Hand-over after the visit to the toy and science-kit chain.

They want a wooden mechanical hand that children from ten up build from a kit and then wear and work with their own hand. It has four jointed fingers and a thumb. Each finger follows the matching finger of the user, and everything opens by itself when the user lets go. There are no batteries.

- Volume: 20,000 kits a year.
- Users: palms up to 80 mm across and 26 mm thick, fingertips up to 17 mm.
- Reach: at least 300 mm from the user's grip to the fingertips.
- Built size: it has to stand on a display shelf, so at most 500 mm long, 220 mm wide and 220 mm deep in any pose.
- Mass: at most 300 g, because it is held out at arm's length.
- Effort: a full close for no more than 45 mm of travel at the user's fingertip.
- Strength: children squeeze hard. Allow 30 N from each finger and from the thumb, so 120 N against whatever the palm holds.
- Task: pick up and hold a 200 g cup, 65 mm across.
- Packing: every piece lies flat in their standard box, 320 x 260 mm inside, apart from small hardware and soft parts.
- Building: no glue, no tool beyond a small screwdriver, and it must come apart again.
- Use: indoors, in dry rooms. It must pass EN 71-1.
- Cost: EUR 16 a kit, boxed, ex works.

The buyer cares most that the fingers close round things and don't just fold. Processes and suppliers are up to us.

## Design

**What the cup and the user ask for**

Half the girth of a 65 mm cup is 102 mm (π × 65 / 2), so a finger must be clearly longer. I take segments of 42, 50 and 51.5 mm, 143.5 mm in all. The cup weighs 2 N. With friction of 0.4 assumed, thumb and fingers must each press with 2.5 N.

The strength case is harsher: 30 N on every finger and on the thumb, with 120 N against the grip.

**Main choices**

| Question | Taken | Rejected | Why it loses |
|---|---|---|---|
| Finger planes | fanned by 2.4° each | parallel | At the knuckles' 31 mm pitch the user's fingers would spread over 93 mm; at the loops' 23 mm the fingers, 23 mm over their tabs, would touch |
| Finger drive | lever and tendon | cord straight to the fingertip | A cord has no stop, so every hard squeeze ends in the finger joints |
| Three joints | one tendon | bars with a fixed ratio | Bars fold the finger the same way round every object |
| Finger hinges | pegs cut on the floor plates | a rivet in each joint, or moulded joints | 12 more two-part rivets; or tools that at an assumed EUR 60,000 cost EUR 3 a kit in the first year |
| Grip | held at both ends | cantilever from one rail | See below |
| Thumb drive | stiff link | cord | It would be a fifth length to tie by hand; a cut link has the right length |

The cost aim settles the hinges: a peg comes free with a plate that is needed anyway.

**Closing a finger with 34 mm of tendon**

The tendon runs on the palm side under one bridge in each segment. From the bridges' edges, it shortens by 9.5 mm at the knuckle (70°), 13.9 mm at the middle joint (80°) and 9.7 mm at the tip (70°): 33.1 mm.

The lever swings 30°. Its tendon lug is 65 mm from the pivot and pulls in 33.6 mm. The user's loop is 76 mm out and travels 76 × 0.524 = 40 mm. Only 0.5 mm of tendon is spare, so the tendon is tied last, with the lever home and the finger closed.

At 30 N the lever has 30 × 76 = 2.3 N m. The tendon's arm is about 61 mm, so it pulls with 37 N. Halfway through the knuckle's bend its arm is 8 mm, which gives 0.30 N m before the return band's share. A quarter of the cup's 2.5 N, 100 mm out, needs 0.06 N m.

The joint pegs are 2.8 x 2 mm. Each takes half of the 37 N, 1.2 mm out: 22 N mm on 2.6 mm³, or 9 MPa with the finger straight. Curled 80°, the pull and about 10 N of return band also bend them the thin way, and the sum is about 17 MPa.

At 30° a heel on each lever plate lands under the deck. A harder squeeze then goes into the frame.

The plates bend hardest when the lever is home and its tendon slack. At 30 N, necks 9.2 mm wide would see about 46 MPa (30 × 64 / 42). Heels 6 mm deep would see 52 MPa (109 × 8.6 / 18), as their tips take 30 × 76 / 21 = 109 N. A plate that snaps leaves splinters beside the child's fingers. So the necks are 13.2 mm wide, the heels 8.4 mm deep and the plates between them over 16 mm wide. That leaves 22 MPa at the necks (30 × 64 / 87) and 27 MPa at the heels (109 × 8.6 / 35). Both sections start at a sharp inner corner on the stretched side, which these sums leave out; the corners must be rounded and the peak stress worked out.

**Opening again**

A short rubber band crosses each joint from a horn 7 mm past the axis to a hook 16 mm past it. At the middle joint the span grows from 9 to 20 mm, and the arm from 5 to about 7 mm. The torque therefore climbs steeply with the bend, and a joint that runs ahead is held back. The tip will probably lag near the end.

**A grip that doesn't tear out**

The grip is 84 mm long. As a cantilever, 120 N at its middle makes 120 × 42 = 5,040 N mm. Its two tabs in the rail are 9 mm apart, so one would be pulled out with 560 N against a silicone ring.

A post carries the other end and takes about 58 N (120 × 43.5 / 90.5). It leans 18° to leave the user's knuckles room. Its tongue passes through two ribs at the deck's edge, and these rest on a shelf of the thumb rail.

The opening is 29.5 mm high and 90 mm wide at the grip. The loops are 19 mm inside and 22 mm outside. At full pull their centres are 22.6 mm apart, so they can't be larger.

**The thumb**

The user's thumb pushes a paddle 51 mm from its pivot through 68°. A link about 208 mm long turns the wooden thumb through 50°. On average 30 N gives 30 × 0.051 × 68 / 50 = 2.1 N m, or 14 N at the tip, 145 mm out. One rubber band opens the thumb and, through the link, returns the paddle. The front ends of two slots in the palm plate stop the open thumb, which keeps the depth within the shelf.

The thumb's sides are 3 mm thick, and their cranks are 17 mm wide at the neck, because the askew link bends and twists them.

**Sheets, cutting and fits**

| Pieces | Material | Process |
|---|---|---|
| Palm plate, deck, rails, thumb sides, link, rocker, bridges | 3 mm plywood | laser |
| Ribs, finger cheeks, floors, spines | 2 mm plywood | laser |
| Lever hooks and arms | 1.5 mm plywood | laser |
| Grip slices, pads, deck cover, finger side trims | EVA foam | steel-rule die |
| Other covers, thumb trims, fingertip strips, tendon straps | 0.5 mm PET film | steel-rule die; fingertip strips also bent 18°, warm |
| Finger loops | 1.5 mm felt | steel-rule die, shaped warm |

There are 46 plywood shapes. A laser needs no tool for any of them, and it cuts ring grooves 0.6 mm deep, which a bent steel rule can't follow. Foam, film and felt have simple outlines, and a die cuts them in one stroke. The 300 g limit keeps every plywood sheet at 3 mm or less.

Most fixed slots are 0.1 mm under their tabs, and pivots have about 0.3 mm of play. Tabs that are pulled on are undercut: they go in, slide and hook, so wood carries the load and a ring only keeps them there. The palm plate's face grain runs from wrist to knuckles, the way the tendons bend it.

**Bought parts and tendons**

- 22 nylon snap rivets with 5 mm barrels. Their rounded nylon heads avoid the points of steel pins, for EN 71-1.
- One nylon screw rivet at the rocker, which pries at its pivot and could open a snap.
- 105 silicone rings, one silicone band and 13 rubber bands.
- Polyester tape, 4 x 0.3 mm, for the tendons inside the fingers: 37 N on 1.2 mm² is 31 MPa.

There are no electric cables or hoses.

**Building and mending**

1. Hook the ribs into the palm plate, then slide on the deck with its thumb rail and press in the key.
2. Add the rocker on its bracket, the grip post, the hand pad, and the grip with its rail.
3. Rivet the levers to the ribs, hook in the fingers, and tie the tendons.
4. Build the thumb, hook it in, and fit the link and the two red covers.

To take a finger off, free its tendon and knuckle ring, slide it forward 2.65 mm and lift it out. Bands can be changed by hand.

**Check against the brief**

| Target | Verdict |
|---|---|
| Each finger follows the user's; no batteries | Met: a lever and tendon per finger, a link for the thumb, nothing electric |
| Palm 80 x 26 mm, fingertip 17 mm | Met: 90 x 29.5 mm, 19 mm |
| Reach 300 mm | Met: about 360 mm |
| 500 x 220 x 220 mm | Met: about 430 x 165 x 185 mm, thumb fully open. The model has no foot yet: a stand must be added, or the buyer asked whether it may lie |
| 300 g | Met by estimate, 250 g; to be weighed |
| Travel 45 mm | Met by the fingers: 40 mm; missed by the thumb, whose paddle travels about 60 mm. The paddle must sit 32 mm from its pivot, not 51 (32 × 1.19 = 38 mm), with its stop moved and the bracket cut back to suit; that leaves 14 × 32 / 51 = 9 N at the thumb's tip, and the user's reach has to be tried |
| 30 N a finger and thumb, 120 N on the grip | To be tested, once the stresses above are set against the plywood's strength along and across its grain |
| Cup, 200 g and 65 mm; fingers close round things | Forces suffice on paper; wrap and hold to be tested |
| Opens by itself | To be tested, above all near straight, where the bands are weakest |
| Flat in 320 x 260 mm | Met: the longest piece is about 230 mm; the bent fingertip strips press flat |
| No glue, small screwdriver | Met: one slotted screw |
| Comes apart again | Not shown: 22 snap rivets have to be prised open, and their square-backed barbs sit in closed barrels and may tear. They need sloped barbs, or screws instead, and then a test |
| Dry rooms, EN 71-1 | Bare plywood suits dry rooms; EN 71-1 to be tested |
| EUR 16 | Not costed, which has to be done before release; served by untooled plywood, pegs in place of joint rivets, and stock rings |
| 20,000 a year | Served by laser and steel-rule dies; capacity to be confirmed |

Weak spots, all still open:

- The width of the lever plates takes up to about 6 mm of the room for the user's fingers; a trial on real hands must show whether they still move freely. If not, the plates must be reshaped.
- The thumb's crank necks may reach about 80% of their strength with the thumb held and 30 N on the paddle. They would splinter; the paddle's shorter arm will bring this down to about 50% (80 × 32 / 51).
- The palm plate sees an estimated 24 MPa between its windows, which must shrink if that is too near its strength.
- The tendon has 0.5 mm to spare, so a careless knot leaves a finger short of closed. The lug must move further from the lever's pivot to give more.
- More than a hundred rings make a long build, to be tried with ten-year-olds; if it is too much for them, plates must share rings.

The model below still has the paddle at 51 mm. I won't release it until that is changed and the open points are settled.

design.py (build123d, millimetres) builds the pieces and their assembly, and ends with product, the parts list, where each made piece names the folder of its shop programs. Its other words: bodies: what moves as one, the first standing still; joins: how the copies of a body hold; joints: a tree, each at 0 in the pose drawn; stops: copies that meet at the end of a range; loops: pins that close a linkage; couples: gears, screws, belts and cables; springs: their two ends; cables: drawn only; order: each copy with the way it comes from, and how far; show: about six seconds of the product at work; stands: false if it is held, hung or bolted down; yearly: how many are made in a year; spec: the ratings, loads, sizes and flows of such a product; drives: what moves each axis; tools: tool points with their payload. Part 1 of 2:

FILE: design.py
"""Mechanical hand kit in plywood, foam and film: four tendon fingers and a linked thumb, worked by the user's hand.

z runs from the wrist to the fingertips, x toward the little finger, y toward the palm side.
Every plate is drawn flat, about its own middle plane.
"""
from math import atan2, cos, degrees, radians, sin, tan

from build123d import *


# Sheets
THIN, MID, THICK = 1.5, 2, 3  # plywood
FILM, FELT = 0.5, 1.5
TRIM, LINING, FOAM = 1.5, 2, 4  # EVA foam
NIP = 0.1  # a fixed slot is this much under its tab
PLAY = 0.3  # on the diameter of a pivot, and in a slot that only locates
NARROWEST = 2.2  # slot in the thick plywood

# A stud is a tab with a groove in each edge, in which a keeper ring sits
STUD, GROOVE, STUD_HEAD = 5, 0.6, 1.6
RING = 1.2  # section of a ring
# Rubber bands, by slack inner diameter, width and thickness. The middle joint's is the stiffest, as the tendon's arm grows most there,
# and the tip's the lightest, as the bridges' friction takes some of its pull
FINGER_BAND_SIZES, THUMB_BAND_SIZE = ((5, 3, 1.5), (6, 3, 2), (5, 2.4, 1.5)), (14, 1.2, 1.5)
# A stud that is pulled on is undercut: it goes through its slot and slides along, so that wood bears on wood
CATCH, DEEP_CATCH, DEEP_HEAD = 2.5, 4, 3  # the ribs and the thumb post have the deep one
THROAT, LEAD_IN = 0.2, 0.5  # the throat takes a sheet that is so much too thick, and the lip is chamfered
SLIDE, DEEP_SLIDE = CATCH + PLAY / 2, DEEP_CATCH + PLAY / 2

# Snap rivets
BARREL, HEAD_D, HEAD_H = 5, 10.5, 2
RIVET_HOLE = 5.2  # a child pushes the barrel through by hand
STEM, STEM_LENGTH, STEM_SLIT, BARB, BARB_AT = 2.8, 5.5, 1, 3.6, 4  # the prongs are long enough to spring back behind the barrel's step
RIVET_SLACK = 0.5  # a barrel is this much longer than its stack, so the cap shuts on thick sheets too
SCREW_D, SCREW_PITCH, SCREW_LENGTH = 4, 0.7, 5  # the rocker pries at its rivet, which is screwed shut

# Ribs, levers and fingers lie in four planes that fan out from behind the wrist
FINGERS = ("index", "middle", "ring", "little")
FAN, FAN_AT, FAN_PITCH = 2.4, 120, 23.8
SETBACK = (1.5, 0, 0, 1.5)

# Fingers: t runs along a segment from its pivot, v toward the palm side, w across
KNUCKLE, LEAN = (286.5, 6), -3
PROXIMAL, MIDDLE, DISTAL = 42, 50, 51.5
CURL = (70, 80, 70)  # knuckle, middle and tip joint
INNER = 10.5  # between the cheeks
CHEEK_W = (INNER + MID) / 2
HEEL, HEEL_GAP, JOINT_GAP = 6, 0.5, 0.2
SEAT, SHOULDER, RIDGE, BELLY = -7, -9.5, -12, 7  # the edges of a cheek
PEG, PEG_HOLE, NOSE, FLOOR_START = 2.8, 3.8, 2.6, 3.6  # a flat peg turns in a round hole
ROOT_START, ROOT_STUD, ROOT_STUD_W = -38, -27, 7
ROOT_TABS = ((-26, 4), (-15, 4))  # middle and width of each side tab
PROXIMAL_TABS = ((13.5, 5), (28, 6))
MIDDLE_TABS = ((15.5, 5), (35.5, 7))
DISTAL_TABS = ((11, 4), (22, 4))
BRIDGE_AT = (-28, 18, 21, 13)
BRIDGE_W, BRIDGE_L, COVER_W = 18.5, 9, 19.5
BRIDGE_V, BRIDGE_STUD, BRIDGE_NECK = 5, 6, 2.6  # a bridge is let into the cheeks, under the heads of two studs
BRIDGE_REACH = ((-4.5, 11.5), (-8.5, 4.5), (-6.5, 4.5), (-4.5, 4.5))  # the edges of each bridge that the tendon runs over
GUARD_AT, PROXIMAL_COVER_AT, MIDDLE_COVER_AT, NAIL_AT = -5, 20, -6, (-7, 31)
NAIL_KNEE, NAIL_SLOPE, NAIL_R = 10, 18, 20  # the film is set to this bend beforehand
DISTAL_FLOOR_END, KEY_AT, KEY_W = 26, (35, 5), 4
SPINE_TAB = (-13, 7)  # behind the next pivot, and its width
HORN, HOOK, BAND_V = 7, 16, -5  # a short band on a long horn stiffens as its joint bends, so the three joints share the pull
TAPE, TAPE_W = 0.3, 4  # inside the finger the tendon is a clear polyester tape
TENDON_V, ANCHOR = BRIDGE_V - TAPE / 2, (23, 4.5)  # the eye that it is tied in

# Levers: a along the rib from the pivot, b toward the palm side
LEVER_PIVOT, LEVER_SWING = (140, -5), 30
FIRST_RIVET, ARM_ANGLE, RIVET_AT = (45, 31.5), 130, (0, 13, 42, 58)
ARM_W, LUG, LUG_NECK, LUG_NOSE = 11, (11.5, -10), 5.5, (3.3, 3.4)  # lug
LEVER_STACK, LEVER_HEEL = THICK + 2 * THIN, 8  # pulled home, the heel lands under the deck
STRAP_W, STRAP_L, STRAP_SLOT, STRAP_EYE = 10, 65, 7, 59
STRAP_AIM, STRAP_TURN = -24.5, -1.07  # it points at the finger's root wherever the lever stands
LOOP_W, LOOP_R, LOOP_LEG, LOOP_TAIL, LOOP_FLARE, LOOP_FLARE_R = 15, 9.5, 5.6, 7, 58, 2  # the felt is set to a round loop

# Frame: s runs along the deck from its rear end, n down through it
HALF = 52  # to the inner face of a rail
DECK_Y, DECK_TILT, DECK_END, DECK_WING = 52, 18, 138, -55
RAIL_TOP, RAIL_FOOT = -3, 10
SPLIT_W, SPLIT_OUT, SLIT_W, SLIT_END = 11, 2.8, 1.2, 5.5
THUMB_TABS, GRIP_TABS = (88, 118), (45, 118)
EAR_W, THUMB_EAR, GRIP_EARS, BRACKET_EAR = 8, 76, (26, 74), 29
PALM_FACE = 2
PALM_BACK = PALM_FACE - THICK
PALM_REAR, NOTCH_END, NOTCH_W = 187.5, 200, 10
PALM_STUDS, PALM_STUD_W, RIB_STUDS = (204.5, 225), 6, ((211.5, 8), (226.5, 11))
RIB_FOOT, RIB_FOOT_W, RIB_SLOT = 120.5, 15, MID + 2 * PLAY  # the deck slides straight onto ribs that fan out
PALM_EYES, THUMB_RAIL_REAR, THUMB_RAIL_END, RAIL_NOSE = (194.5, 228.5), 67, 204, 7.5
RAIL_KEY, RAIL_KEY_W, RAIL_KEY_L = (196, PALM_BACK - THROAT - THICK / 2), 6, 12
REAR_COVER, REAR_SLOPE, REAR_STUD_W = (140.5, -12.6), -11, 13
FRONT_COVER, FRONT_SLOPE, FRONT_STUD_W = (216.5, -13), 27, 10
GRIP_AT, GRIP_SIZE, SLICES = (57, 44), (27, 15), 21
GRIP_END = HALF - SLICES * FOAM
CORE_W, CORE_TAB, CORE_FLANGE = 14, 9, 2
# A post carries the grip's other end. It leans out, clear of the user's knuckles, and stands ahead of the web of the thumb
POST_AT, POST_LEAN, POST_REAR, POST_TOE = (-50.3, THICK), 18, 44, (81, 93)
TONGUE, TONGUE_SLIDE = (3, 8.5), 14  # the post's tongue locks the bracket's ribs in the deck
ROCKER_STOP = (90, 13)
LEDGE_W = 6  # the thumb rail carries the deck's edge just ahead of the bracket's ribs
SHELF, SHELF_JAW = (10, 18), (THICK + NIP) / 2  # those ribs are halved over the rail's end, which takes the grip post's pull on them
SHELF_LIFT = 5  # they come in over the rail so far above their place
BAND_HOOK, BAND_NOTCH = (-5, 57), -53.5

# Thumb: drawn along the wing, which is turned in toward the fingers
WING_AT, WING_TURN = (-78.5, 199), 25
THUMB_PIVOT, CRANK_PIN = (6, 13), (29, -35)
THUMB_INNER = 19
SIDE_W = (THUMB_INNER + THICK) / 2  # the sides are of the thick sheet throughout, for the sake of their cranks
CRANK_SLOT, CRANK_SLOT_W = (3, 38.5), THICK + 2 * PLAY  # its front end stops the open thumb
CRANK_THROAT, CRANK_BACK = ((29, 15, 8), (17, 22, 5)), (12, 3.5, 10)  # the crank's neck is wide, as the link both bends and twists it across the grain
THUMB_SWING = (-18.5, 31.5)
POST_STUDS = ((9.5, 12), (28.5, 9))
AXLE_PEG, AXLE_HOLE, AXLE_BRIDGE = 5, 6.1, (-6.5, 1.5)
AXLE_DROP = THUMB_PIVOT[1] + AXLE_BRIDGE[0] - PALM_BACK - PLAY  # it enters the post so far below its place
YOKE_AT, ARM_RISE, YOKE_H, YOKE_EAR = (25, 49), 56, 10, 7
POST_HORN = (2.2, 26.4)  # where the thumb's band is hooked
FACE_AT, FACE_RISE, FACE_TABS, FACE_TAB_W, FACE_BARB = (30, 35), 56, (11, 28), 4, 0.35
TIP_AT, TIP_RISE = (43, 79), 41
WEB_TABS, TIP_TAB = ((0, 6), (17, 6)), (44, 13)
CREST, CREST_STUD, CREST_EAR, NAIL_PAD = 7.5, 35, 21, 41
COLLAR_AT, COLLAR_HALF, COLLAR_SEAT, COLLAR_TOP = -10, 16, 3, 9
CAP_STUDS = ((-5.2, 4), (5.2, 4))
PAD_HALF, PAD_RING_AT, PAD_NOTCH = 15.5, 62, 2.5

# Rocker: a along the deck from its pivot, b down its leaning plane
ROCKER_AT, ROCKER_LEAN = (-63.5, 42, 15), 10
ROCKER_SWING = (-18, 50)  # pushed home, the paddle's block lands on the thumb rail
ROCKER_PIN, PADDLE_AT, PADDLE_TURN = (-7, -30.5), (26.5, 43.5), 14
PADDLE_W, PADDLE_BLOCK, ROCKER_STACK = 13, (16, 5.5), THICK + 2 * MID
BRACKET_RIBS, BRACKET_TABS, BRACKET_TAB_W = (52.5, 61.5), ((-9, -1), (-5.5, 1)), 7  # each tab's middle, and the way it hooks
LEDGE = (BRACKET_RIBS[1] + THICK / 2, BRACKET_RIBS[1] + THICK / 2 + LEDGE_W)
JAW, NIB, NOSE_PRONGS = -43, -39, (7.4, 4.4)
LINK_W, LINK_GAP, LINK_ON_PIN, FRONT_EYE = 11, 0.5, 3.8, 7.3

INDEX_PULL, INDEX_CURL = 15, (7, 66, 35)
LOOP_SWING, LOOP_HANG = 152, (30, 0, 0, 0)
LOOP_AIM = (45, 5)  # a loop that is pulled toward the grip, at each end of the stroke


def turned(point, angle, origin=(0, 0)):
    """A corner turned by angle and moved to origin; its radius, if it has one, is kept."""
    c, s = cos(radians(angle)), sin(radians(angle))
    return (origin[0] + point[0] * c - point[1] * s, origin[1] + point[0] * s + point[1] * c, *point[2:])


def on_deck(*point):
    """(s, n) on the deck as (z, y)."""
    return turned(point, -DECK_TILT, (0, DECK_Y))


def on_wing(*point):
    """(along, inward) on the wing as (x, z)."""
    return turned((point[1], point[0], *point[2:]), -WING_TURN, WING_AT)


def on_arm(*point):
    """A point along the lever's line of rivets."""
    return turned(point, ARM_ANGLE, FIRST_RIVET)


def on_tip(*point):
    """A point along the thumb's outer section."""
    return turned(point, TIP_RISE, TIP_AT)


def fan_angle(k):
    return (k - 1.5) * FAN


def on_fan(k, along, across=0):
    """A point of the k-th plane of the fan as (x, z)."""
    return turned((across, along - FAN_AT), -fan_angle(k), ((k - 1.5) * FAN_PITCH, FAN_AT))


def mirrored(half, about="x"):
    """The whole outline from the half on one side of the x or y axis."""
    flip = (1, -1) if about == "x" else (-1, 1)
    return [*half, *((p[0] * flip[0], p[1] * flip[1], *p[2:]) for p in reversed(half))]


def outline(corners, mode=Mode.ADD):
    """Adds the face within corners to the sketch; a corner (x, y, r) is rounded."""
    points = [Vector(c[0], c[1]) for c in corners]
    rounds = []
    for i, (corner, here) in enumerate(zip(corners, points)):
        if len(corner) == 2:
            rounds.append([here])
            continue
        back, ahead = (points[i - 1] - here).normalized(), (points[(i + 1) % len(points)] - here).normalized()
        half = radians(back.get_angle(ahead)) / 2
        leg, rise = corner[2] / tan(half), corner[2] / sin(half) - corner[2]
        rounds.append([here + back * leg, here + (back + ahead).normalized() * rise, here + ahead * leg])
    edges = []
    for this, following in zip(rounds, rounds[1:] + rounds[:1]):
        if len(this) == 3:
            edges.append(Edge.make_three_point_arc(*this))
        if (following[0] - this[-1]).length > 1e-6:
            edges.append(Edge.make_line(this[-1], following[0]))
    face = Face(Wire(edges))
    add(face if face.normal_at().Z > 0 else -face, mode=mode)


def stud(at, heading, base, width=STUD, undercut=(0, 0), head=STUD_HEAD, lead=LEAD_IN):
    """The corners of a stud on an edge that runs along heading. It passes through base, where its first or its last edge may be undercut."""
    top, side, throat = base + RING, width / 2, base + THROAT

    def edge(cut):
        lip = [(cut - side, -throat), (GROOVE + lead - side, -throat), (GROOVE - side, -throat - lead)] if cut else [(-side, -base), (GROOVE - side, -base)]
        return [(cut - side, 0), *lip, (GROOVE - side, -top), (-side, -top), (-side, -top - head, 1)]

    first, last = map(edge, undercut)
    return [turned(p, heading, at) for p in first + mirrored(last, "y")[len(last):]]


def tab(at, heading, height, width):
    """The corners of a plain tab."""
    return [turned(p, heading, at) for p in mirrored([(-width / 2, 0), (-width / 2, -height)], "y")]


def slot(at, length, width, angle=0, fit=-NIP):
    """Cuts the slot for a tab."""
    with Locations(at[:2]):
        Rectangle(length + fit, width + fit, rotation=angle, mode=Mode.SUBTRACT)


def sliding_slot(at, thickness, width, angle):
    """Cuts the slot for an undercut stud: tight on the faces, and long enough for the head."""
    slot(at, thickness - NIP, width + PLAY, angle, fit=0)


def holes(diameter, *places):
    with Locations(*places):
        Circle(diameter / 2, mode=Mode.SUBTRACT)


def span(tabs):
    """Middle and inner length of the ring that goes round a row of studs."""
    first, last = tabs[0][0] - tabs[0][1] / 2, tabs[-1][0] + tabs[-1][1] / 2
    return (first + last) / 2, last - first - 2 * GROOVE


# ---------------------------------------------------------------- fingers

def heel(curl, tail):
    """A cheek's rear end: the corner that ends the curl, the round heel, and the tail that holds it straight."""
    stop = turned((-HEEL - HEEL_GAP, 5), -curl)
    return [stop, (-HEEL, HEEL * tan(radians(curl - 6) / 2), HEEL), (-HEEL, SEAT), (-tail, SEAT), (-tail, RIDGE, 1)]


def cheek_front(length):
    """A cheek's front end: the seat of the next tail, and the face that the next heel meets."""
    end = length - HEEL - HEEL_GAP
    return [(end, SEAT), (end, 5.5), (end - 2, BELLY)]


def bridge_seat(t):
    """The recess for a bridge, and the stud whose head holds it down against the tendon."""
    end, cut = BRIDGE_L / 2, (BRIDGE_STUD - BRIDGE_NECK) / 2
    return [(t + end, BELLY), (t + end, BRIDGE_V), *stud((t, BRIDGE_V), 180, THICK, BRIDGE_STUD, (cut, cut), lead=0), (t - end, BRIDGE_V), (t - end, BELLY)]


def cheek(corners, tabs, pivot=True, key=False):
    with BuildPart() as part:
        with BuildSketch():
            outline(corners)
            for t, width in tabs:
                slot((t, 0), width, MID)
            if pivot:
                holes(PEG_HOLE, (0, 0))
            if key:
                slot(KEY_AT, KEY_W, MID)
        extrude(amount=MID / 2, both=True)
    return part.part


def make_root_cheek():
    """Its stud hooks backward under the palm plate, the way the tendon pulls."""
    foot = PALM_FACE - KNUCKLE[1]
    front = [turned(p, LEAN) for p in [(-15, SEAT), *cheek_front(0)[:2]]]
    return cheek([(ROOT_START, foot), *stud((ROOT_STUD, foot), 0, THICK, ROOT_STUD_W, (CATCH, 0)), (front[0][0], foot), *front, (-8, BELLY),
                  *bridge_seat(BRIDGE_AT[0]), (ROOT_START, BELLY, 3)], ROOT_TABS, pivot=False)


def make_proximal_cheek():
    return cheek([*heel(CURL[0], 12), *stud((GUARD_AT, RIDGE), 0, FILM), (3.5, RIDGE), (5.5, SHOULDER),
                  *stud((PROXIMAL_COVER_AT, SHOULDER), 0, FILM), (25, SHOULDER), (27, SEAT), *cheek_front(PROXIMAL),
                  *bridge_seat(BRIDGE_AT[1]), (7, BELLY)], PROXIMAL_TABS)


def make_middle_cheek():
    return cheek([*heel(CURL[1], 14), *stud((MIDDLE_COVER_AT, RIDGE), 0, FILM), (24, RIDGE), (29, SEAT), *cheek_front(MIDDLE),
                  *bridge_seat(BRIDGE_AT[2]), (7, BELLY)], MIDDLE_TABS)


def on_nail(along, out=0):
    """A point of the fingertip's sloping back, by its distance along the nail."""
    return turned((along - NAIL_KNEE, -out), NAIL_SLOPE, (NAIL_KNEE, RIDGE))


def make_distal_cheek():
    return cheek([*heel(CURL[2], 14), *stud((NAIL_AT[0], RIDGE), 0, FILM), (NAIL_KNEE, RIDGE, NAIL_R),
                  *stud(on_nail(NAIL_AT[1]), NAIL_SLOPE, FILM), (*on_nail(45), 1.5), (45, 9.5, 1), (30, 9), (20, BELLY),
                  *bridge_seat(BRIDGE_AT[3])], DISTAL_TABS, key=True)


def floor(start, tabs, base, length):
    """The cross plate of a segment: side tabs, a slot for the spine, and a nose with the two pegs of the next joint."""
    edge, nose, neck = -INNER / 2, JOINT_GAP - INNER / 2, length - HEEL - 1
    half = [(start, edge), *(p for t, width in tabs for p in stud((t, edge), 0, base, width)), (neck, edge), (neck + 0.5, nose),
            *tab((length, nose), 0, MID + JOINT_GAP, PEG), (length + NOSE, nose)]
    with BuildPart() as part:
        with BuildSketch():
            outline(mirrored(half))
            slot((length + SPINE_TAB[0], 0), SPINE_TAB[1], MID)
        extrude(amount=MID / 2, both=True)
    return part.part


def make_root_floor():
    return floor(ROOT_START, ROOT_TABS, MID, 0)


def make_proximal_floor():
    return floor(FLOOR_START, PROXIMAL_TABS, MID + TRIM, PROXIMAL)


def make_middle_floor():
    return floor(FLOOR_START, MIDDLE_TABS, MID + TRIM, MIDDLE)


def make_distal_floor():
    edge = -INNER / 2
    with BuildPart() as part:
        with BuildSketch():
            outline(mirrored([(FLOOR_START, edge), *(p for t, width in DISTAL_TABS for p in stud((t, edge), 0, MID + TRIM, width)),
                              (DISTAL_FLOOR_END, edge)]))
        extrude(amount=MID / 2, both=True)
    return part.part


BAND_SEAT, BAND_LIP = (BAND_V + side * (FINGER_BAND_SIZES[0][1] / 2 + 0.1) for side in (1, -1))


def band_hook():
    """The rear of a spine: the hook for the band of the joint behind."""
    return [(11, -MID / 2), (11, -4, 1), (13, -8, 1), (HOOK + 1.2, -8), (HOOK + 1.2, BAND_LIP), (HOOK, BAND_LIP), (HOOK, BAND_SEAT), (HOOK + 2.5, BAND_SEAT)]


def band_horn(length):
    """The front of a spine: the horn that carries the band past the next pivot, and the tab in the floor."""
    horn = [(HORN - 3.5, -6.5, 1), (HORN - 2.5, BAND_SEAT), (HORN, BAND_SEAT), (HORN, BAND_LIP), (HORN - 1.2, BAND_LIP), (HORN - 1.2, -8), (HORN + 0.6, -8),
            (HORN + 3, -5, 4), (HORN + 3, -2, 1), (NOSE, -MID / 2), *tab((SPINE_TAB[0], -MID / 2), 180, MID, SPINE_TAB[1])]
    return [(length + p[0], *p[1:]) for p in horn]


def plate(corners, thickness):
    """A plate without holes."""
    with BuildPart() as part:
        with BuildSketch():
            outline(corners)
        extrude(amount=thickness / 2, both=True)
    return part.part


def make_root_spine():
    return plate([(-20, -MID / 2), (-20, -3.6), (-15, -3.6), (-12, -6.5, 1), *band_horn(0)], MID)


def make_proximal_spine():
    return plate([*band_hook(), (HOOK + 4, -6.5, 1), *band_horn(PROXIMAL)], MID)


def make_middle_spine():
    return plate([*band_hook(), (HOOK + 4, -6.5, 1), *band_horn(MIDDLE)], MID)


def make_distal_spine():
    """It slides over the floor's front edge, lies between the pads, and anchors the tendon."""
    jaw = (MID - NIP) / 2
    with BuildPart() as part:
        with BuildSketch():
            outline([(11, -jaw), *band_hook()[1:], (27, BAND_SEAT), (43, 2, 2), (43, 9, 2), (18.5, 8, 1), (18.5, jaw),
                     (DISTAL_FLOOR_END, jaw), (DISTAL_FLOOR_END, -jaw)])
            holes(3, ANCHOR)
            slot(KEY_AT, KEY_W, MID)
        extrude(amount=MID / 2, both=True)
    return part.part


def make_finger_pad():
    with BuildPart() as part:
        with BuildSketch():
            outline([(18.5, MID / 2), (DISTAL_FLOOR_END, MID / 2), (DISTAL_FLOOR_END, -6.5), (38, -2.6), (47.5, -1, 2), (DISTAL + 0.3, 10.5, 1), (43, 13, 4), (18.5, 10.5, 2)])
            slot(KEY_AT, KEY_W - 0.5, MID, fit=0)  # the foam grips the key
        extrude(amount=FOAM / 2, both=True)
    return part.part


def make_pad_key():
    with BuildPart() as part:
        with BuildSketch():
            RectangleRounded(KEY_W, INNER + 2 * MID + 1, 0.5)
        extrude(amount=MID / 2, both=True)
    return part.part


def bridge(rear=(), front=(), eye=False):
    """The tendon runs under it and between its prongs. Its notches take the cheeks' studs from the sides."""
    end, side, neck = BRIDGE_L / 2, -BRIDGE_W / 2, BRIDGE_NECK / 2
    with BuildPart() as part:
        with BuildSketch():
            outline(mirrored([*rear, (-end, side, 1.5), (-neck, side, LEAD_IN), (-neck, -INNER / 2), (neck, -INNER / 2), (neck, side, LEAD_IN), (end, side, 1.5), *front]))
            if eye:
                with Locations((end + 2.5, 0)):
                    SlotOverall(5.5, 3.6, rotation=90, mode=Mode.SUBTRACT)
        extrude(amount=THICK / 2, both=True)
    return part.part


PRONG = -(TAPE_W + 0.4) / 2  # the tape lies flat between the prongs


def make_root_bridge():
    return bridge(front=[(BRIDGE_L / 2, -4.8), (19.5, -4.6, 1.1), (19.5, PRONG, 1.1), (BRIDGE_REACH[0][1], PRONG)], eye=True)


def make_proximal_bridge():
    return bridge(rear=[(BRIDGE_REACH[1][0], PRONG), (-11, -3.2), (-11, -4.6), (-BRIDGE_L / 2, -5)])


def make_middle_bridge():
    return bridge(rear=[(BRIDGE_REACH[2][0], PRONG), (-10.5, -2.4, 1), (-10.5, -4.8, 1), (-BRIDGE_L / 2, -5)])


def make_distal_bridge():
    return bridge()


def side_trim(corners, tabs, window=()):
    with BuildPart() as part:
        with BuildSketch():
            outline(corners)
            for t, width in tabs:
                slot((t, 0), width, MID, fit=0)
            if window:
                outline(window, Mode.SUBTRACT)
        extrude(amount=TRIM / 2, both=True)
    return part.part


def make_proximal_trim():
    return side_trim([(-4, -8.5, 1), (10, -8.5), (19, -5.8), (35, -5.5, 3), (35, 4.5, 3), (9, 4.5), (7.5, 9, 2), (1, 9, 2), (-1.8, 5, 1), (0.5, 2.5), (-3, -1)], PROXIMAL_TABS)


def make_middle_trim():
    return side_trim([(-4.5, RIDGE), (23, RIDGE, 2), (30, -6, 2), (43, -5.5, 3), (43, 4.5, 3), (29, 4.5, 2), (28.5, -2, 2), (22, -7.5), (8, -7.5, 1), (8, -4.5, 1),
                      (21, -4.5, 3), (21, 4.8, 3), (9, 4.8, 2), (5, -2), (0, -4.5), (-4.5, -9)], MIDDLE_TABS)


def make_distal_trim():
    return side_trim([(2.5, -5, 3), (9, -5.2), (3.5, -11.6), (10, -11.6), (26, -6.2), (30.5, 1, 3), (29.5, 9.5, 2), (25, 9.5, 1), (21, 4.8), (2.5, 4.8, 4)], DISTAL_TABS,
                     window=[(8.5, -9.8), (11, -9.8), (18, -7.5), (18, -5.5), (12, -6)])


def back_cover(half, at):
    with BuildPart() as part:
        with BuildSketch():
            outline(mirrored(half))
            for w in (-CHEEK_W, CHEEK_W):
                slot((at, w), STUD, MID, fit=0)
        extrude(amount=FILM / 2, both=True)
    return part.part


def make_knuckle_guard():
    side = -COVER_W / 2
    return back_cover([(-12, -3), (-13, side, 2), (0.5, side, 1.5), (2.5, -7.5), (8, -7.5, 2), (8, -3.5, 1), (4.5, -1.2)], GUARD_AT)


def make_proximal_cover():
    side = -COVER_W / 2
    return back_cover([(6, -8.5, 1), (9.5, -8.5), (12, -5.5, 1.5), (15, side, 1), (26, side, 2)], PROXIMAL_COVER_AT)


def make_middle_cover():
    side = -COVER_W / 2
    return back_cover([(-13, -3), (-14.5, side, 1.5), (0, side, 1), (2, -7.8), (14, -7.2), (14, side), (19, -8.5), (27, -3, 2)], MIDDLE_COVER_AT)


NAIL_HALF = [(-16, -2.5), (-18, -5, 1), (-17, -COVER_W / 2, 2), (-1, -COVER_W / 2, 1), (1, -8), (24, -8), (26, -COVER_W / 2, 1), (37, -COVER_W / 2, 2), (37, -5), (35.5, -3)]
NAIL_WINDOW = [(1, -2, 1), (15, -4), (24, -4, 1)]


def make_nail():
    """A clear strip that its two rings draw down over the fingertip's back."""
    def seen_from_above(corners):
        return [(min(p[0], on_nail(p[0])[0]), *p[1:]) for p in mirrored(corners)]

    knee = turned((-FILM * tan(radians(NAIL_SLOPE / 2)), -FILM), NAIL_SLOPE, (NAIL_KNEE, RIDGE))
    with BuildPart() as part:
        with BuildSketch():
            outline([(-20, RIDGE), (-20, RIDGE - FILM), (*knee, NAIL_R + FILM), on_nail(40, FILM), on_nail(40), (NAIL_KNEE, RIDGE, NAIL_R)])
        extrude(amount=COVER_W, both=True)
        with BuildSketch(Plane.XZ):
            outline(seen_from_above(NAIL_HALF))
            outline(seen_from_above(NAIL_WINDOW), Mode.SUBTRACT)
        extrude(amount=20, both=True, mode=Mode.INTERSECT)
        for w in (-CHEEK_W, CHEEK_W):
            with Locations(Pos(NAIL_AT[0], RIDGE, w), Pos(*on_nail(NAIL_AT[1]), w) * Rot(0, 0, NAIL_SLOPE)):
                Box(STUD, 4, MID, mode=Mode.SUBTRACT)
    return part.part


# ---------------------------------------------------------------- levers

def lug():
    """The tendon's lug, on the core and on both hooks. A ring on its nose keeps the slack strap on."""
    (d, e), (out, width) = LUG, LUG_NOSE
    return [(d - LUG_NECK, e - out - width / 2, 1), *stud((d, e - out), 90, 1, width), (d, -ARM_W / 2)]


def when_pulled(*point):
    """The point of a lever that is at (s, n) on the deck when the lever is pulled home."""
    z, y, *radius = on_deck(*point)
    return turned((z - LEVER_PIVOT[0], y - LEVER_PIVOT[1], *radius), -LEVER_SWING)


def make_lever_hook():
    """Two of them straddle a rib. Let go, the step on the nose rests on the palm plate; pulled, the heel lands under the deck.
    With the tendon slack, neck and heel take the whole squeeze, and are wide for it."""
    rest, side, land = PALM_FACE - LEVER_PIVOT[1], ARM_W / 2, THICK + 0.1
    heel = [(DECK_END + 9, land + 10, 8), (DECK_END - LEVER_HEEL, land + 7, 3), (DECK_END - LEVER_HEEL, land), (DECK_END + 0.6, land), (DECK_END + 0.6, -4, 3)]
    with BuildPart() as part:
        with BuildSketch():
            outline([(-6.5, -5.5, 6), (24, -11, 20), (47, -14, 15), (58.5, -1, 10), (58.5, rest), (62.5, rest), (57, 23, 10), on_arm(LUG[0] - LUG_NECK, -side - 1),
                     *(on_arm(*p) for p in lug()), on_arm(RIVET_AT[2] + side, -side, 5), on_arm(RIVET_AT[2] + side, side, 5), on_arm(-6, side, 8), (47, 2.5, 8),
                     (24, 6), (14, 8, 4), *(when_pulled(*p) for p in heel), (-6.5, 6, 4)])
            holes(RIVET_HOLE, (0, 0), *(on_arm(d, 0) for d in RIVET_AT[:3]))
            with Locations(on_arm(sum(RIVET_AT[1:3]) / 2, 0)):
                SlotOverall(9, 2.5, rotation=ARM_ANGLE, mode=Mode.SUBTRACT)
        extrude(amount=THIN / 2, both=True)
    return part.part


def make_lever_core():
    """It spaces the hooks."""
    side = ARM_W / 2
    with BuildPart() as part:
        with BuildSketch():
            outline([(-side, -side, 5), (LUG[0] - LUG_NECK, -side), *lug(), (RIVET_AT[2] + side, -side, 5), (RIVET_AT[2] + side, side, 5), (-side, side, 5)])
            holes(RIVET_HOLE, *((d, 0) for d in RIVET_AT[:3]))
        extrude(amount=THICK / 2, both=True)
    return part.part


def make_lever_arm():
    with BuildPart() as part:
        with BuildSketch():
            with Locations(((RIVET_AT[1] + RIVET_AT[3]) / 2, 0)):
                SlotCenterToCenter(RIVET_AT[3] - RIVET_AT[1], ARM_W)
            holes(RIVET_HOLE, *((d, 0) for d in RIVET_AT[1:]))
            with Locations((sum(RIVET_AT[1:3]) / 2, 0)):
                SlotOverall(17, 4, mode=Mode.SUBTRACT)
        extrude(amount=THIN / 2, both=True)
    return part.part


def make_tendon_strap():
    """The wide part of the tendon, from the lever's lug to the finger's root. The tape is tied in its eye with a round turn and two half hitches, which sets its length."""
    with BuildPart() as part:
        with BuildSketch():
            outline(mirrored([(-5, -7, 3), (10, -7, 3), (16, -STRAP_W / 2), (STRAP_EYE + 1.5, -STRAP_W / 2), (STRAP_L, -TAPE_W / 2, 1)]))
            slot((STRAP_SLOT / 2, 0), STRAP_SLOT, LEVER_STACK + PLAY, fit=0)
            with Locations((STRAP_EYE, 0)):
                RectangleRounded(3, TAPE_W, 0.5, mode=Mode.SUBTRACT)
        extrude(amount=FILM / 2, both=True)
    return part.part


def washer(diameter, thickness):
    with BuildPart() as part:
        with BuildSketch():
            Circle(diameter / 2)
            holes(BARREL + PLAY, (0, 0))
        extrude(amount=thickness / 2, both=True)
    return part.part


def make_loop_spacer():
    return washer(10, THICK)


LOOP_RUN = ((LOOP_R + LOOP_FLARE_R + FELT) * cos(radians(LOOP_FLARE)) - THICK / 2 - FELT - LOOP_FLARE_R) / sin(radians(LOOP_FLARE))


def make_finger_loop():
    """A felt strip, folded into a drop and riveted through both ends."""
    flare = (LOOP_LEG, THICK / 2 + FELT + LOOP_FLARE_R)
    centre = turned((LOOP_RUN, -LOOP_FLARE_R - FELT - LOOP_R), LOOP_FLARE, flare)[0]
    with BuildPart() as part:
        with BuildSketch():
            with BuildLine():
                for depth in (0, FELT):
                    r = LOOP_FLARE_R + FELT - depth
                    leg = Line((-LOOP_TAIL, THICK / 2 + depth), (LOOP_LEG, THICK / 2 + depth))
                    bend = JernArc(leg @ 1, leg % 1, r, LOOP_FLARE)
                    run = PolarLine(bend @ 1, LOOP_RUN, LOOP_FLARE)
                    TangentArc(run @ 1, (centre + LOOP_R + depth, 0), tangent=run % 1)
                Line((-LOOP_TAIL, THICK / 2), (-LOOP_TAIL, THICK / 2 + FELT))
                mirror(about=Plane.XZ)
            make_face()
        extrude(amount=LOOP_W / 2, both=True)
        Cylinder((BARREL + PLAY) / 2, 10, rotation=(90, 0, 0), mode=Mode.SUBTRACT)
    return part.part


# ---------------------------------------------------------------- frame

def make_palm_plate():
    """Its face grain runs from wrist to knuckles, across the row of windows, where the tendons bend it."""
    notches = [on_fan(k, along, across)[:2] + r for k in range(4) for along, across, r in
               ((PALM_REAR, -NOTCH_W / 2, (3,)), (NOTCH_END, -NOTCH_W / 2, ()), (NOTCH_END, NOTCH_W / 2, ()), (PALM_REAR, NOTCH_W / 2, (3,)))]
    end, nipped, free = (ROOT_STUD_W + PLAY) / 2, (MID - NIP) / 2, (MID + PLAY) / 2
    wedge = mirrored([(nipped, -end), (nipped, 2 - end), (free, 3.5 - end), (free, end)], "y")  # it nips a root's stud as that slides home
    window = [(17, 248), (45, 248, 2.5), (45, 242, 2.5), (15.5, 242), (13.5, 236, 2), (8.5, 238, 2), (11.5, 242)]
    with BuildPart() as part:
        with BuildSketch():
            outline([on_wing(-4, -18, 8), (-60, PALM_REAR, 6), (-HALF - THICK + NIP / 2, PALM_REAR), (-HALF - THICK + NIP / 2, THUMB_RAIL_END), (-HALF - NIP / 2, THUMB_RAIL_END),
                     (-HALF - NIP / 2, PALM_REAR, 1.5), *notches, (HALF, PALM_REAR), *(p for z in PALM_STUDS for p in stud((HALF, z), 90, THICK, PALM_STUD_W)),
                     (HALF, 241.5), (56.5, 241.5, 4), (57, 267.8, 3), (0, 271.6, 400), (-57.5, 267.8, 1), (-57.5, 249.5), on_wing(43, -18, 1)])
            outline(window, Mode.SUBTRACT)
            outline([(-p[0], *p[1:]) for p in window], Mode.SUBTRACT)
            outline(mirrored([(3, 240.5), (8.7, 248)], "y"), Mode.SUBTRACT)
            for k in range(4):
                for along, width in RIB_STUDS:
                    slot(on_fan(k, along - DEEP_SLIDE), NARROWEST, width + PLAY, -fan_angle(k), fit=0)
                for w in (-CHEEK_W, CHEEK_W):
                    at = on_fan(k, KNUCKLE[0] - SETBACK[k] + ROOT_STUD + SLIDE, w)
                    outline([turned(p, -fan_angle(k), at) for p in wedge], Mode.SUBTRACT)
            for k in (0.5, 1.5, 2.5):
                ends = [on_fan(k, along) for along in PALM_EYES]
                slot(on_fan(k, sum(PALM_EYES) / 2), 5.5, PALM_EYES[1] - PALM_EYES[0], -fan_angle(k), fit=0)
                with Locations(*ends):
                    Circle(5)
                holes(5.3, *ends)
            for along, width in POST_STUDS:
                sliding_slot(on_wing(along + DEEP_SLIDE, 0), THICK, width, -WING_TURN)
            for w in (-SIDE_W, SIDE_W):
                slot(on_wing(sum(CRANK_SLOT) / 2, w), CRANK_SLOT_W, CRANK_SLOT[1] - CRANK_SLOT[0], -WING_TURN, fit=0)
        extrude(amount=THICK / 2, both=True)
    return part.part


def split_tab(at, heading, out=(SPLIT_OUT, SPLIT_OUT)):
    """A tab whose two prongs spring against the ends of their slot in the rail; its slit ends in a hole."""
    side = SPLIT_W / 2
    first, last = ([(-side, 0), (-side, -THICK - end, 2.5), (-SLIT_W / 2, -THICK - end), (-SLIT_W / 2, SLIT_END)] for end in out)
    return [turned(p, heading, at) for p in first + mirrored(last, "y")[len(last):]]


DECK_REAR = [(DECK_WING, 17, 2), (-34, -3.6, 8), (-23, 10, 12), (HALF, 11.5)]  # the wrist end, which deck and pad share


def rib_foot(k, s):
    """Where a rib crosses the deck at s, and its slant there."""
    return (on_fan(k, on_deck(s, 0)[0])[0], s), -fan_angle(k) * cos(radians(DECK_TILT))


def make_deck():
    """One tab runs on through the thumb rail: the bracket's nose bears on its rear prong and sits over its front one."""
    jaws = [p for s in reversed(BRACKET_RIBS) for p in ((-HALF, s + (THICK - NIP) / 2), (JAW, s + (THICK - NIP) / 2), (JAW, s - (THICK - NIP) / 2), (-HALF, s - (THICK - NIP) / 2))]
    ledge = [(-HALF, LEDGE[1]), (-HALF - THICK, LEDGE[1], LEAD_IN), (-HALF - THICK, jaws[0][1], LEAD_IN)]
    with BuildPart() as part:
        with BuildSketch():
            outline([*DECK_REAR, *tab((HALF, GRIP_TABS[0]), 90, THICK + SPLIT_OUT, SPLIT_W), *split_tab((HALF, GRIP_TABS[1]), 90), (HALF, DECK_END), (-HALF, DECK_END),
                     *split_tab((-HALF, THUMB_TABS[1]), -90), *split_tab((-HALF, THUMB_TABS[0]), -90, NOSE_PRONGS), *ledge, *jaws[1:], (-HALF, 49), (DECK_WING, 46)])
            holes(3, (HALF - SLIT_END, GRIP_TABS[1]), *((SLIT_END - HALF, s) for s in THUMB_TABS))
            for k in range(4):
                at, slant = rib_foot(k, RIB_FOOT + DEEP_SLIDE)
                slot(at, RIB_SLOT, RIB_FOOT_W + PLAY, slant, fit=0)
            for s in BRACKET_RIBS:
                slot((NIB, s), THICK, THICK)
            # the hook for the bracket's band: a C round a mushroom
            holes(14.5, BAND_HOOK)
            with Locations(BAND_HOOK):
                with Locations((0.5, 0)):
                    SlotOverall(8, 4, rotation=90)
                with Locations((-4.5, 0)):
                    Rectangle(9, 4)
            # vents
            holes(5.2, (-28, 35), (-8.5, 35), (32, 35))
            holes(4.4, (-47, 45), (-47, 37))
            outline([(-23, 32.5), (-13.5, 32.5), (-15, 35), (-13.5, 37.5), (-23, 37.5), (-21.5, 35)], Mode.SUBTRACT)
            with Locations((12.5, 35)), GridLocations(6.2, 0, 5, 1):
                SlotOverall(7.5, 3, rotation=58, mode=Mode.SUBTRACT)
            with Locations((22, 52)):
                SlotOverall(19, 5, rotation=90, mode=Mode.SUBTRACT)
            for at, turn in (((-21.5, 45), 180), ((11.5, 45), 0), ((38.5, 68), 180)):
                with Locations(at):
                    RegularPolygon(3.2, 3, rotation=turn, mode=Mode.SUBTRACT)
        extrude(amount=THICK / 2, both=True)
    return part.part


def make_deck_cover():
    """Its slots are open, so that the ribs' shoulders bear on wood."""
    start = RIB_FOOT - RIB_FOOT_W / 2 + DEEP_CATCH - PLAY
    with BuildPart() as part:
        with BuildSketch():
            outline([(-HALF, DECK_END - 0.5, 8), (-HALF, 95, 1), (-43.5, 95, 1), (-43.5, 86, 1), (-HALF, 84, 5), (-48, 65, 10), (-34, 64.5, 4), (-32, 70, 2), (17, 70, 3), (26, 64.5, 9),
                     (36, 68, 6), (36.5, 78), (45, 86, 2), (HALF, 86), (HALF, DECK_END - 0.5, 8)])
            slot((-38.5, 87), 1.5, 8, fit=0)
            for k in range(4):
                at, slant = rib_foot(k, (start + DECK_END) / 2)
                slot(at, RIB_SLOT, DECK_END - start, slant, fit=0)
        extrude(amount=LINING / 2, both=True)
    return part.part


def make_hand_pad():
    """It is notched round the grip post's toe and heel."""
    ear = tab((-HALF, THUMB_EAR), -90, THICK + 1, EAR_W)
    rear, front = POST_REAR - 0.5, BRACKET_RIBS[1] + 4.5
    with BuildPart() as part:
        with BuildSketch():
            outline([*DECK_REAR, *(p for s in GRIP_EARS for p in tab((HALF, s), 90, THICK + 2, EAR_W)), (HALF, 96, 2), (-47, 96, 2), (-47, ear[0][1]), *ear[1:],
                     (-HALF, front), (JAW + 0.5, front, 1), (JAW + 0.5, rear, 1), (DECK_WING, rear), *tab((DECK_WING, BRACKET_EAR), -90, 6.5, EAR_W)])
        extrude(amount=FOAM / 2, both=True)
    return part.part


def rail_slots(tabs, ears):
    for s in tabs:
        slot(on_deck(s, THICK / 2), SPLIT_W - NIP, THICK, -DECK_TILT)
    for s in ears:
        slot(on_deck(s, THICK + FOAM / 2), EAR_W, FOAM, -DECK_TILT, fit=0)


RAIL_KINK = [on_deck(174, RAIL_TOP, 10), (179, -4.5), (183, -7.5, 3)]
GRIP_STUDS = tuple((GRIP_AT[0] + side * (CORE_W - STUD) / 2, STUD) for side in (-1, 1))


def make_grip_rail():
    s, n = GRIP_AT
    with BuildPart() as part:
        with BuildSketch():
            outline([on_deck(12, RAIL_TOP, 1), *RAIL_KINK, (241, -7.5, 7), (241, 8, 3), (165, 8, 30), on_deck(90, RAIL_FOOT, 8),
                     on_deck(s + 17, n + 9, 9), on_deck(s - 13, n + 9, 12), on_deck(12, RAIL_FOOT + 4, 6)])
            rail_slots(GRIP_TABS, GRIP_EARS)
            for z in PALM_STUDS:
                slot((z, PALM_FACE - THICK / 2), PALM_STUD_W, THICK)
            for s, width in GRIP_STUDS:
                slot(on_deck(s, n), width, 2 * THICK, -DECK_TILT)
        extrude(amount=THICK / 2, both=True)
    return part.part


def make_thumb_rail():
    """Its forked rear end carries the deck and the bracket's ribs, and its lower edge stops the rocker. The palm plate lies between its nose and the key."""
    (s, n), (rear, front), (seat, foot) = ROCKER_STOP, BRACKET_RIBS, SHELF
    root, under = LEDGE[1] + PLAY, THICK + PLAY
    shelf = [(s - 10, n, 10), (front + 4.5, foot, 10), (rear - SHELF_JAW, foot, 3), (rear - SHELF_JAW, seat), (rear + SHELF_JAW, seat), (rear + SHELF_JAW, under, LEAD_IN),
             (front - SHELF_JAW, under, LEAD_IN), (front - SHELF_JAW, seat), (front + SHELF_JAW, seat), (front + SHELF_JAW, under, LEAD_IN)]
    fork = [*shelf, (root, under), (root, 0), (THUMB_RAIL_REAR, 0), (THUMB_RAIL_REAR, RAIL_TOP, 1)]
    with BuildPart() as part:
        with BuildSketch():
            outline([*(on_deck(*p) for p in fork), *RAIL_KINK, (THUMB_RAIL_END - PLAY, -7.5, 2), (THUMB_RAIL_END - PLAY, PALM_FACE), (THUMB_RAIL_END + RAIL_NOSE, PALM_FACE),
                     (THUMB_RAIL_END + RAIL_NOSE, 8, 2), (165, 8, 30), on_deck(s + 12, RAIL_FOOT), on_deck(s + 7, n, 2)])
            rail_slots(THUMB_TABS, [THUMB_EAR])
            slot(RAIL_KEY, RAIL_KEY_W, THICK)
        extrude(amount=THICK / 2, both=True)
    return part.part


def make_rail_key():
    """Its tapered end finds the slot."""
    end, side = RAIL_KEY_L / 2, RAIL_KEY_W / 2
    return plate(mirrored([(-side, end, 1), (-side, 2 - end), (LEAD_IN - side, -end)], "y"), THICK)


def make_rib():
    """It hooks forward in the palm plate and backward in the deck; the grip rail keeps the two from sliding apart."""
    studs = [p for along, width in reversed(RIB_STUDS) for p in stud((along, PALM_BACK), 180, THICK, width, (DEEP_CATCH, 0), DEEP_HEAD)]
    foot = stud(on_deck(RIB_FOOT, 0), 180 - DECK_TILT, THICK, RIB_FOOT_W, (0, DEEP_CATCH), DEEP_HEAD)
    with BuildPart() as part:
        with BuildSketch():
            outline([on_deck(110, -LINING), on_deck(110, -10, 3), turned((-25, 0, 3), REAR_SLOPE, REAR_COVER), *stud(REAR_COVER, REAR_SLOPE, FILM, REAR_STUD_W),
                     turned((56.5, 0, 4), REAR_SLOPE, REAR_COVER), *stud(FRONT_COVER, FRONT_SLOPE, FILM, FRONT_STUD_W), turned((20, 0, 2), FRONT_SLOPE, FRONT_COVER),
                     (234.3, PALM_BACK), *studs, (NOTCH_END + 0.5, PALM_BACK), (NOTCH_END - 0.5, -6.5, 2), (165, -3, 20), (148, 2.5, 10),
                     on_deck(DECK_END, 0), *foot[:-1], on_deck(RIB_FOOT - RIB_FOOT_W / 2 + DEEP_CATCH, -LINING)])
            holes(BARREL + PLAY, LEVER_PIVOT)
        extrude(amount=MID / 2, both=True)
    return part.part


def rib_cover(half, at, slope, width):
    with BuildPart() as part:
        with BuildSketch():
            outline(mirrored(half, "y"))
            for k in range(4):
                slot((on_fan(k, at[0])[0], 0), MID, width, -fan_angle(k) * cos(radians(slope)), fit=PLAY)
        extrude(amount=FILM / 2, both=True)
    return part.part


def make_rear_cover():
    return rib_cover([(41, -27, 2), (48, -20, 2), (50.5, 19, 3), (47, 23.5, 2)], REAR_COVER, REAR_SLOPE, REAR_STUD_W)


def make_front_cover():
    return rib_cover([(6, -14.5, 6), (13, -19, 6), (25, -19.5, 6), (34, -24.5, 6), (44.5, -24.5, 2), (49.5, -13, 4), (47.5, 18, 10), (43.5, 25.5, 3)], FRONT_COVER, FRONT_SLOPE, FRONT_STUD_W)


def make_grip_slice():
    with BuildPart() as part:
        with BuildSketch():
            RectangleRounded(*GRIP_SIZE, 7)
            slot((0, 0), CORE_W, 2 * THICK, fit=0)
        extrude(amount=FOAM / 2, both=True)
    return part.part


def on_post(h, inward=0):
    """A point of the grip post, by its distance down the post, as (x, n)."""
    return turned((inward, h), -POST_LEAN, POST_AT)


def down_post(n, inward=0):
    """How far down the post a face of it comes to n."""
    return (n - POST_AT[1] + inward * sin(radians(POST_LEAN))) / cos(radians(POST_LEAN))


def make_grip_core():
    """The slices are threaded on it, up to its flange, and the grip rail closes the stack. Its tab goes into the grip post."""
    side, shoulder = CORE_W / 2, on_post(down_post(GRIP_AT[1] + THICK, THICK / 2), THICK / 2)[0]
    studs = [p for s, width in GRIP_STUDS for p in stud((HALF, s - GRIP_AT[0]), 90, THICK, width)]
    flange, root = side + CORE_FLANGE, side - CORE_TAB
    return plate([*studs[1:-1], (GRIP_END, side), (GRIP_END, flange), (shoulder, flange), (shoulder, side), (shoulder - 5, side, LEAD_IN), (shoulder - 5, root, LEAD_IN),
                  (shoulder, root), (shoulder, -flange, 1), (GRIP_END, -flange), (GRIP_END, -side)], THICK)


def make_grip_post():
    """As the palm pushes the grip forward, its toe bears on the deck, its heel on the rear rib, and the ribs hold its tongue up."""
    s, h, top = GRIP_AT[0], down_post(GRIP_AT[1]), down_post(THICK, THICK / 2)
    heel, arch, lean = BRACKET_RIBS[0] - THICK / 2, TONGUE[1] + 4.3, radians(POST_LEAN)
    with BuildPart() as part:
        with BuildSketch():
            outline([(POST_REAR, top), (heel, top), (heel, TONGUE[0]), (heel + TONGUE_SLIDE - 0.5, TONGUE[0], 1.5), (heel + TONGUE_SLIDE - 0.5, TONGUE[1], 1.5), (heel - PLAY, TONGUE[1]),
                     (heel - PLAY, arch), (POST_TOE[0] - 2, arch, 1.5), (POST_TOE[0], 7), (POST_TOE[0], top), (POST_TOE[1], top), (POST_TOE[1], 15, 6), (s + 11.5, 30, 10),
                     (s + 11.5, h + 7.5, 5), (s - 6.5, h + 7.5, 5), (s - 6.5, 27, 10), (POST_REAR, 17, 8)])
            slot((s + (CORE_W - CORE_TAB) / 2, h), CORE_TAB - NIP, 2 * THICK / cos(lean) + THICK * tan(lean), fit=0)
        extrude(amount=THICK / 2, both=True)
    return part.part

# ---------------------------------------------------------------- thumb

def make_thumb_post():
    """Its studs hook backward under the wing, the way the link pulls. The axle goes in over the rear stud, and up into the pocket."""
    (a, y), high, jaw = THUMB_PIVOT, AXLE_BRIDGE[1], (THICK - NIP) / 2
    lip = y + high - AXLE_DROP + PLAY
    studs = [p for along, width in POST_STUDS for p in stud((along, PALM_FACE), 0, THICK, width, (DEEP_CATCH, 0), DEEP_HEAD)]
    return plate([(-2, lip, 2), (a - jaw, lip, LEAD_IN), (a - jaw, y + high), (a + jaw, y + high), (a + jaw, lip), *studs, (35, PALM_FACE), (34, 8, 2), (17, 19, 5),
                  turned((4.5, 0, 1), ARM_RISE, POST_HORN), *stud(POST_HORN, ARM_RISE + 180, 1), turned((-7.5, 0, 3), ARM_RISE, POST_HORN)], THICK)


def make_thumb_axle():
    """An H that straddles the post, which centres it. Its feet stand on the wing and take the link's side pull."""
    edge, jaw, foot = JOINT_GAP - THUMB_INNER / 2, (NIP - THICK) / 2, PALM_FACE - THUMB_PIVOT[1]
    return plate(mirrored([(jaw, AXLE_BRIDGE[1]), (jaw, 5, LEAD_IN), (edge, 5, 1), *tab((edge, 0), -90, THICK + JOINT_GAP, AXLE_PEG), (edge, foot), (jaw, foot, LEAD_IN),
                           (jaw, AXLE_BRIDGE[0])], "y"), THICK)


def make_thumb_side():
    """Crank, heel and arm in one."""
    (s, y), r = CRANK_PIN, 6.5
    neck = FACE_TAB_W / 2
    barbed = mirrored([(-neck, 0), (-neck, -FILM - 0.1), (-neck - FACE_BARB, -FILM - 0.1), (0.6 - neck, -FILM - 1.8)], "y")
    ear = [on_tip(CREST_EAR + p[0], *p[1:]) for p in mirrored([(3.5, CREST), (3.5, CREST + 4.5, 3)], "y")]
    face = [turned((d + x, out), FACE_RISE, FACE_AT) for d in FACE_TABS for x, out in barbed]
    with BuildPart() as part:
        with BuildSketch():
            outline([(s - 5, y - r, 6), (s + r + 1, y - r, 6), *CRANK_THROAT, (17, 32, 6), FACE_AT, *face, turned((43, 0), FACE_RISE, FACE_AT), on_tip(24, -7, 2),
                     on_tip(24, MID / 2), on_tip(NAIL_PAD - 1, MID / 2), on_tip(NAIL_PAD - 1, CREST), *stud(on_tip(CREST_STUD, CREST), TIP_RISE + 180, FILM), *ear,
                     on_tip(-5, CREST, 4), (2, 26, 10), (-5, 8, 6.5), CRANK_BACK])
            slot(on_tip(COLLAR_AT, COLLAR_SEAT + CREST / 2), MID - NIP, CREST, TIP_RISE, fit=0)
            holes(AXLE_HOLE, THUMB_PIVOT)
            holes(RIVET_HOLE, CRANK_PIN)
            slot(YOKE_AT, NARROWEST, YOKE_EAR - NIP, ARM_RISE, fit=0)
            for a, width in WEB_TABS:
                slot(on_tip(a, 0), width - NIP, NARROWEST, TIP_RISE, fit=0)
        extrude(amount=THICK / 2, both=True)
    return part.part


def make_thumb_yoke():
    """It spaces the sides, and its two studs carry the cap."""
    edge, top = THUMB_INNER / 2, YOKE_H / 2
    return plate([(-top, -edge), *stud((0, -edge), 0, THICK + FILM, YOKE_EAR), (top, -edge), *(p for w, width in CAP_STUDS for p in stud((top, w), 90, MID, width)),
                  (top, edge), *stud((0, edge), 180, THICK + FILM, YOKE_EAR), (-top, edge)], MID)


def make_thumb_cap():
    with BuildPart() as part:
        with BuildSketch():
            RectangleRounded(10, THUMB_INNER - PLAY, 2.5)
            for w, width in CAP_STUDS:
                slot((0, w), MID, width)
        extrude(amount=MID / 2, both=True)
    return part.part


def make_thumb_collar():
    """It is halved over the sides at the thumb's bend, and its tongue takes the thumb's band."""
    inner, outer = (SIDE_W + side * (THICK - NIP) / 2 for side in (-1, 1))
    half = [(inner, -2, LEAD_IN), (inner, COLLAR_SEAT), (outer, COLLAR_SEAT), (outer, -2, LEAD_IN), (COLLAR_HALF, -2, 2), (COLLAR_HALF, COLLAR_TOP - 2, 2), (6, COLLAR_TOP)]
    whole = mirrored(half, "y")
    return plate([*half, *stud((0, COLLAR_TOP), 180, RING, THICK + 2 * GROOVE), *whole[len(half):]], MID)


def pad_end(start, end):
    """The wide, blunt end of the thumb's tip, notched for the band round it."""
    a, b = PAD_RING_AT - RING / 2 - 0.2, PAD_RING_AT + RING / 2 + 0.2
    return [(start, -PAD_HALF, 1), (a, -PAD_HALF), (a, PAD_NOTCH - PAD_HALF), (b, PAD_NOTCH - PAD_HALF), (b, -PAD_HALF), (end - 4, -PAD_HALF, 1), (end, -5, 4)]


def make_thumb_web():
    edge, wide = -THUMB_INNER / 2, -THUMB_INNER / 2 - THICK
    return plate(mirrored([(-8, edge), *(p for a, width in WEB_TABS for p in stud((a, edge), 0, THICK + MID, width)), (24.3, edge), (24.3, wide),
                           *stud((TIP_TAB[0], wide), 0, MID + FILM, TIP_TAB[1]), (58, wide), *pad_end(58, 72)]), MID)


def thumb_pad(start, shoulder, end, neck=THUMB_INNER / 2 + THICK):
    return plate(mirrored([(start, -neck, 1), (shoulder, -neck), *pad_end(shoulder, end)]), FOAM)


def make_thumb_pad():
    return thumb_pad(46, 58, 74)


def make_thumb_back_pad():
    return thumb_pad(NAIL_PAD, 58, 71)


def make_thumb_nail_pad():
    return thumb_pad(NAIL_PAD, 48, 69.5, neck=9)


def make_thumb_cheek():
    with BuildPart() as part:
        with BuildSketch():
            outline([(-8, -7, 6), (18, -10, 20), (57.5, -7, 5), (57.5, 4.5, 3), (34, 4.5), (24, 7), (-7, 7, 3)])
            for a, width in (*WEB_TABS, TIP_TAB):
                slot((a, 0), width, MID)
        extrude(amount=MID / 2, both=True)
    return part.part


def make_thumb_tip_trim():
    with BuildPart() as part:
        with BuildSketch():
            outline([(29, -5, 3), (38, -8.5, 5), (57.5, -6, 3), (57.5, 4.5, 3), (29, 4.5, 3)])
            slot((TIP_TAB[0], 0), TIP_TAB[1], MID, fit=0)
        extrude(amount=FILM / 2, both=True)
    return part.part


def make_thumb_side_trim():
    with BuildPart() as part:
        with BuildSketch():
            outline([(-33, -1, 3), (-22, -6.5, 4), (-13, -5), (-9, -11, 2), (21, -11, 3), (20, -2, 3), (8, 1, 3), (7, 8, 3), (-10, 7), (-28, 8.5, 5)])
            slot((0, 0), MID, YOKE_EAR, fit=0)
        extrude(amount=FILM / 2, both=True)
    return part.part


def make_thumb_face():
    """The red plate on the gripping side. It is bowed to go over the tabs, and springs flat under the barbs that face each other."""
    side = -SIDE_W - 3.2
    with BuildPart() as part:
        with BuildSketch():
            outline(mirrored([(3, -3), (0, -10, 2), (8, side, 2), (33, side, 2), (35, -11), (42, -10, 2), (42, -3, 1), (39.5, -1)]))
            for d, away in zip(FACE_TABS, (-FACE_BARB, FACE_BARB)):
                for w in (-SIDE_W, SIDE_W):
                    slot((d + away, w), FACE_TAB_W + 2 * FACE_BARB, THICK + PLAY, fit=0)
            outline([(18, -1), (26, -1.5), (28, 1), (31, -1.5), (36, -1), (36, 1), (33, 1.2), (28, 3.5), (24, 1.2), (18, 1)], Mode.SUBTRACT)
        extrude(amount=FILM / 2, both=True)
    return part.part


def make_thumb_crest():
    """The red plate on the thumb's back. Its waist lies between the sides' ears, and its wings beside the nail pad."""
    side = -SIDE_W - 4
    with BuildPart() as part:
        with BuildSketch():
            outline(mirrored([(8.5, -2, 3), (4.5, -9, 1), (13, -9, 2), (CREST_EAR, -6.5, 6), (28, -9), (29, side, 1), (47.5, side, 1), (47.5, -9.3),
                              (NAIL_PAD - PLAY, -9.3)]))
            for w in (-SIDE_W, SIDE_W):
                slot((CREST_STUD, w), STUD, THICK, fit=0)
            holes(4.5, (16, 0))
        extrude(amount=FILM / 2, both=True)
    return part.part


def make_crank_spacer():
    return washer(9, THICK)


# ---------------------------------------------------------------- rocker and link

def on_paddle(*point):
    return turned(point, PADDLE_TURN, PADDLE_AT)


ROCKER_HEAD = PADDLE_W / 2 + 3
ROCKER_ARM = [(11, 22, 14), on_paddle(-9, -ROCKER_HEAD, 6), on_paddle(7, -ROCKER_HEAD, 2), on_paddle(7, ROCKER_HEAD, 3), on_paddle(-13, ROCKER_HEAD, 12), (-2.5, 28, 20)]
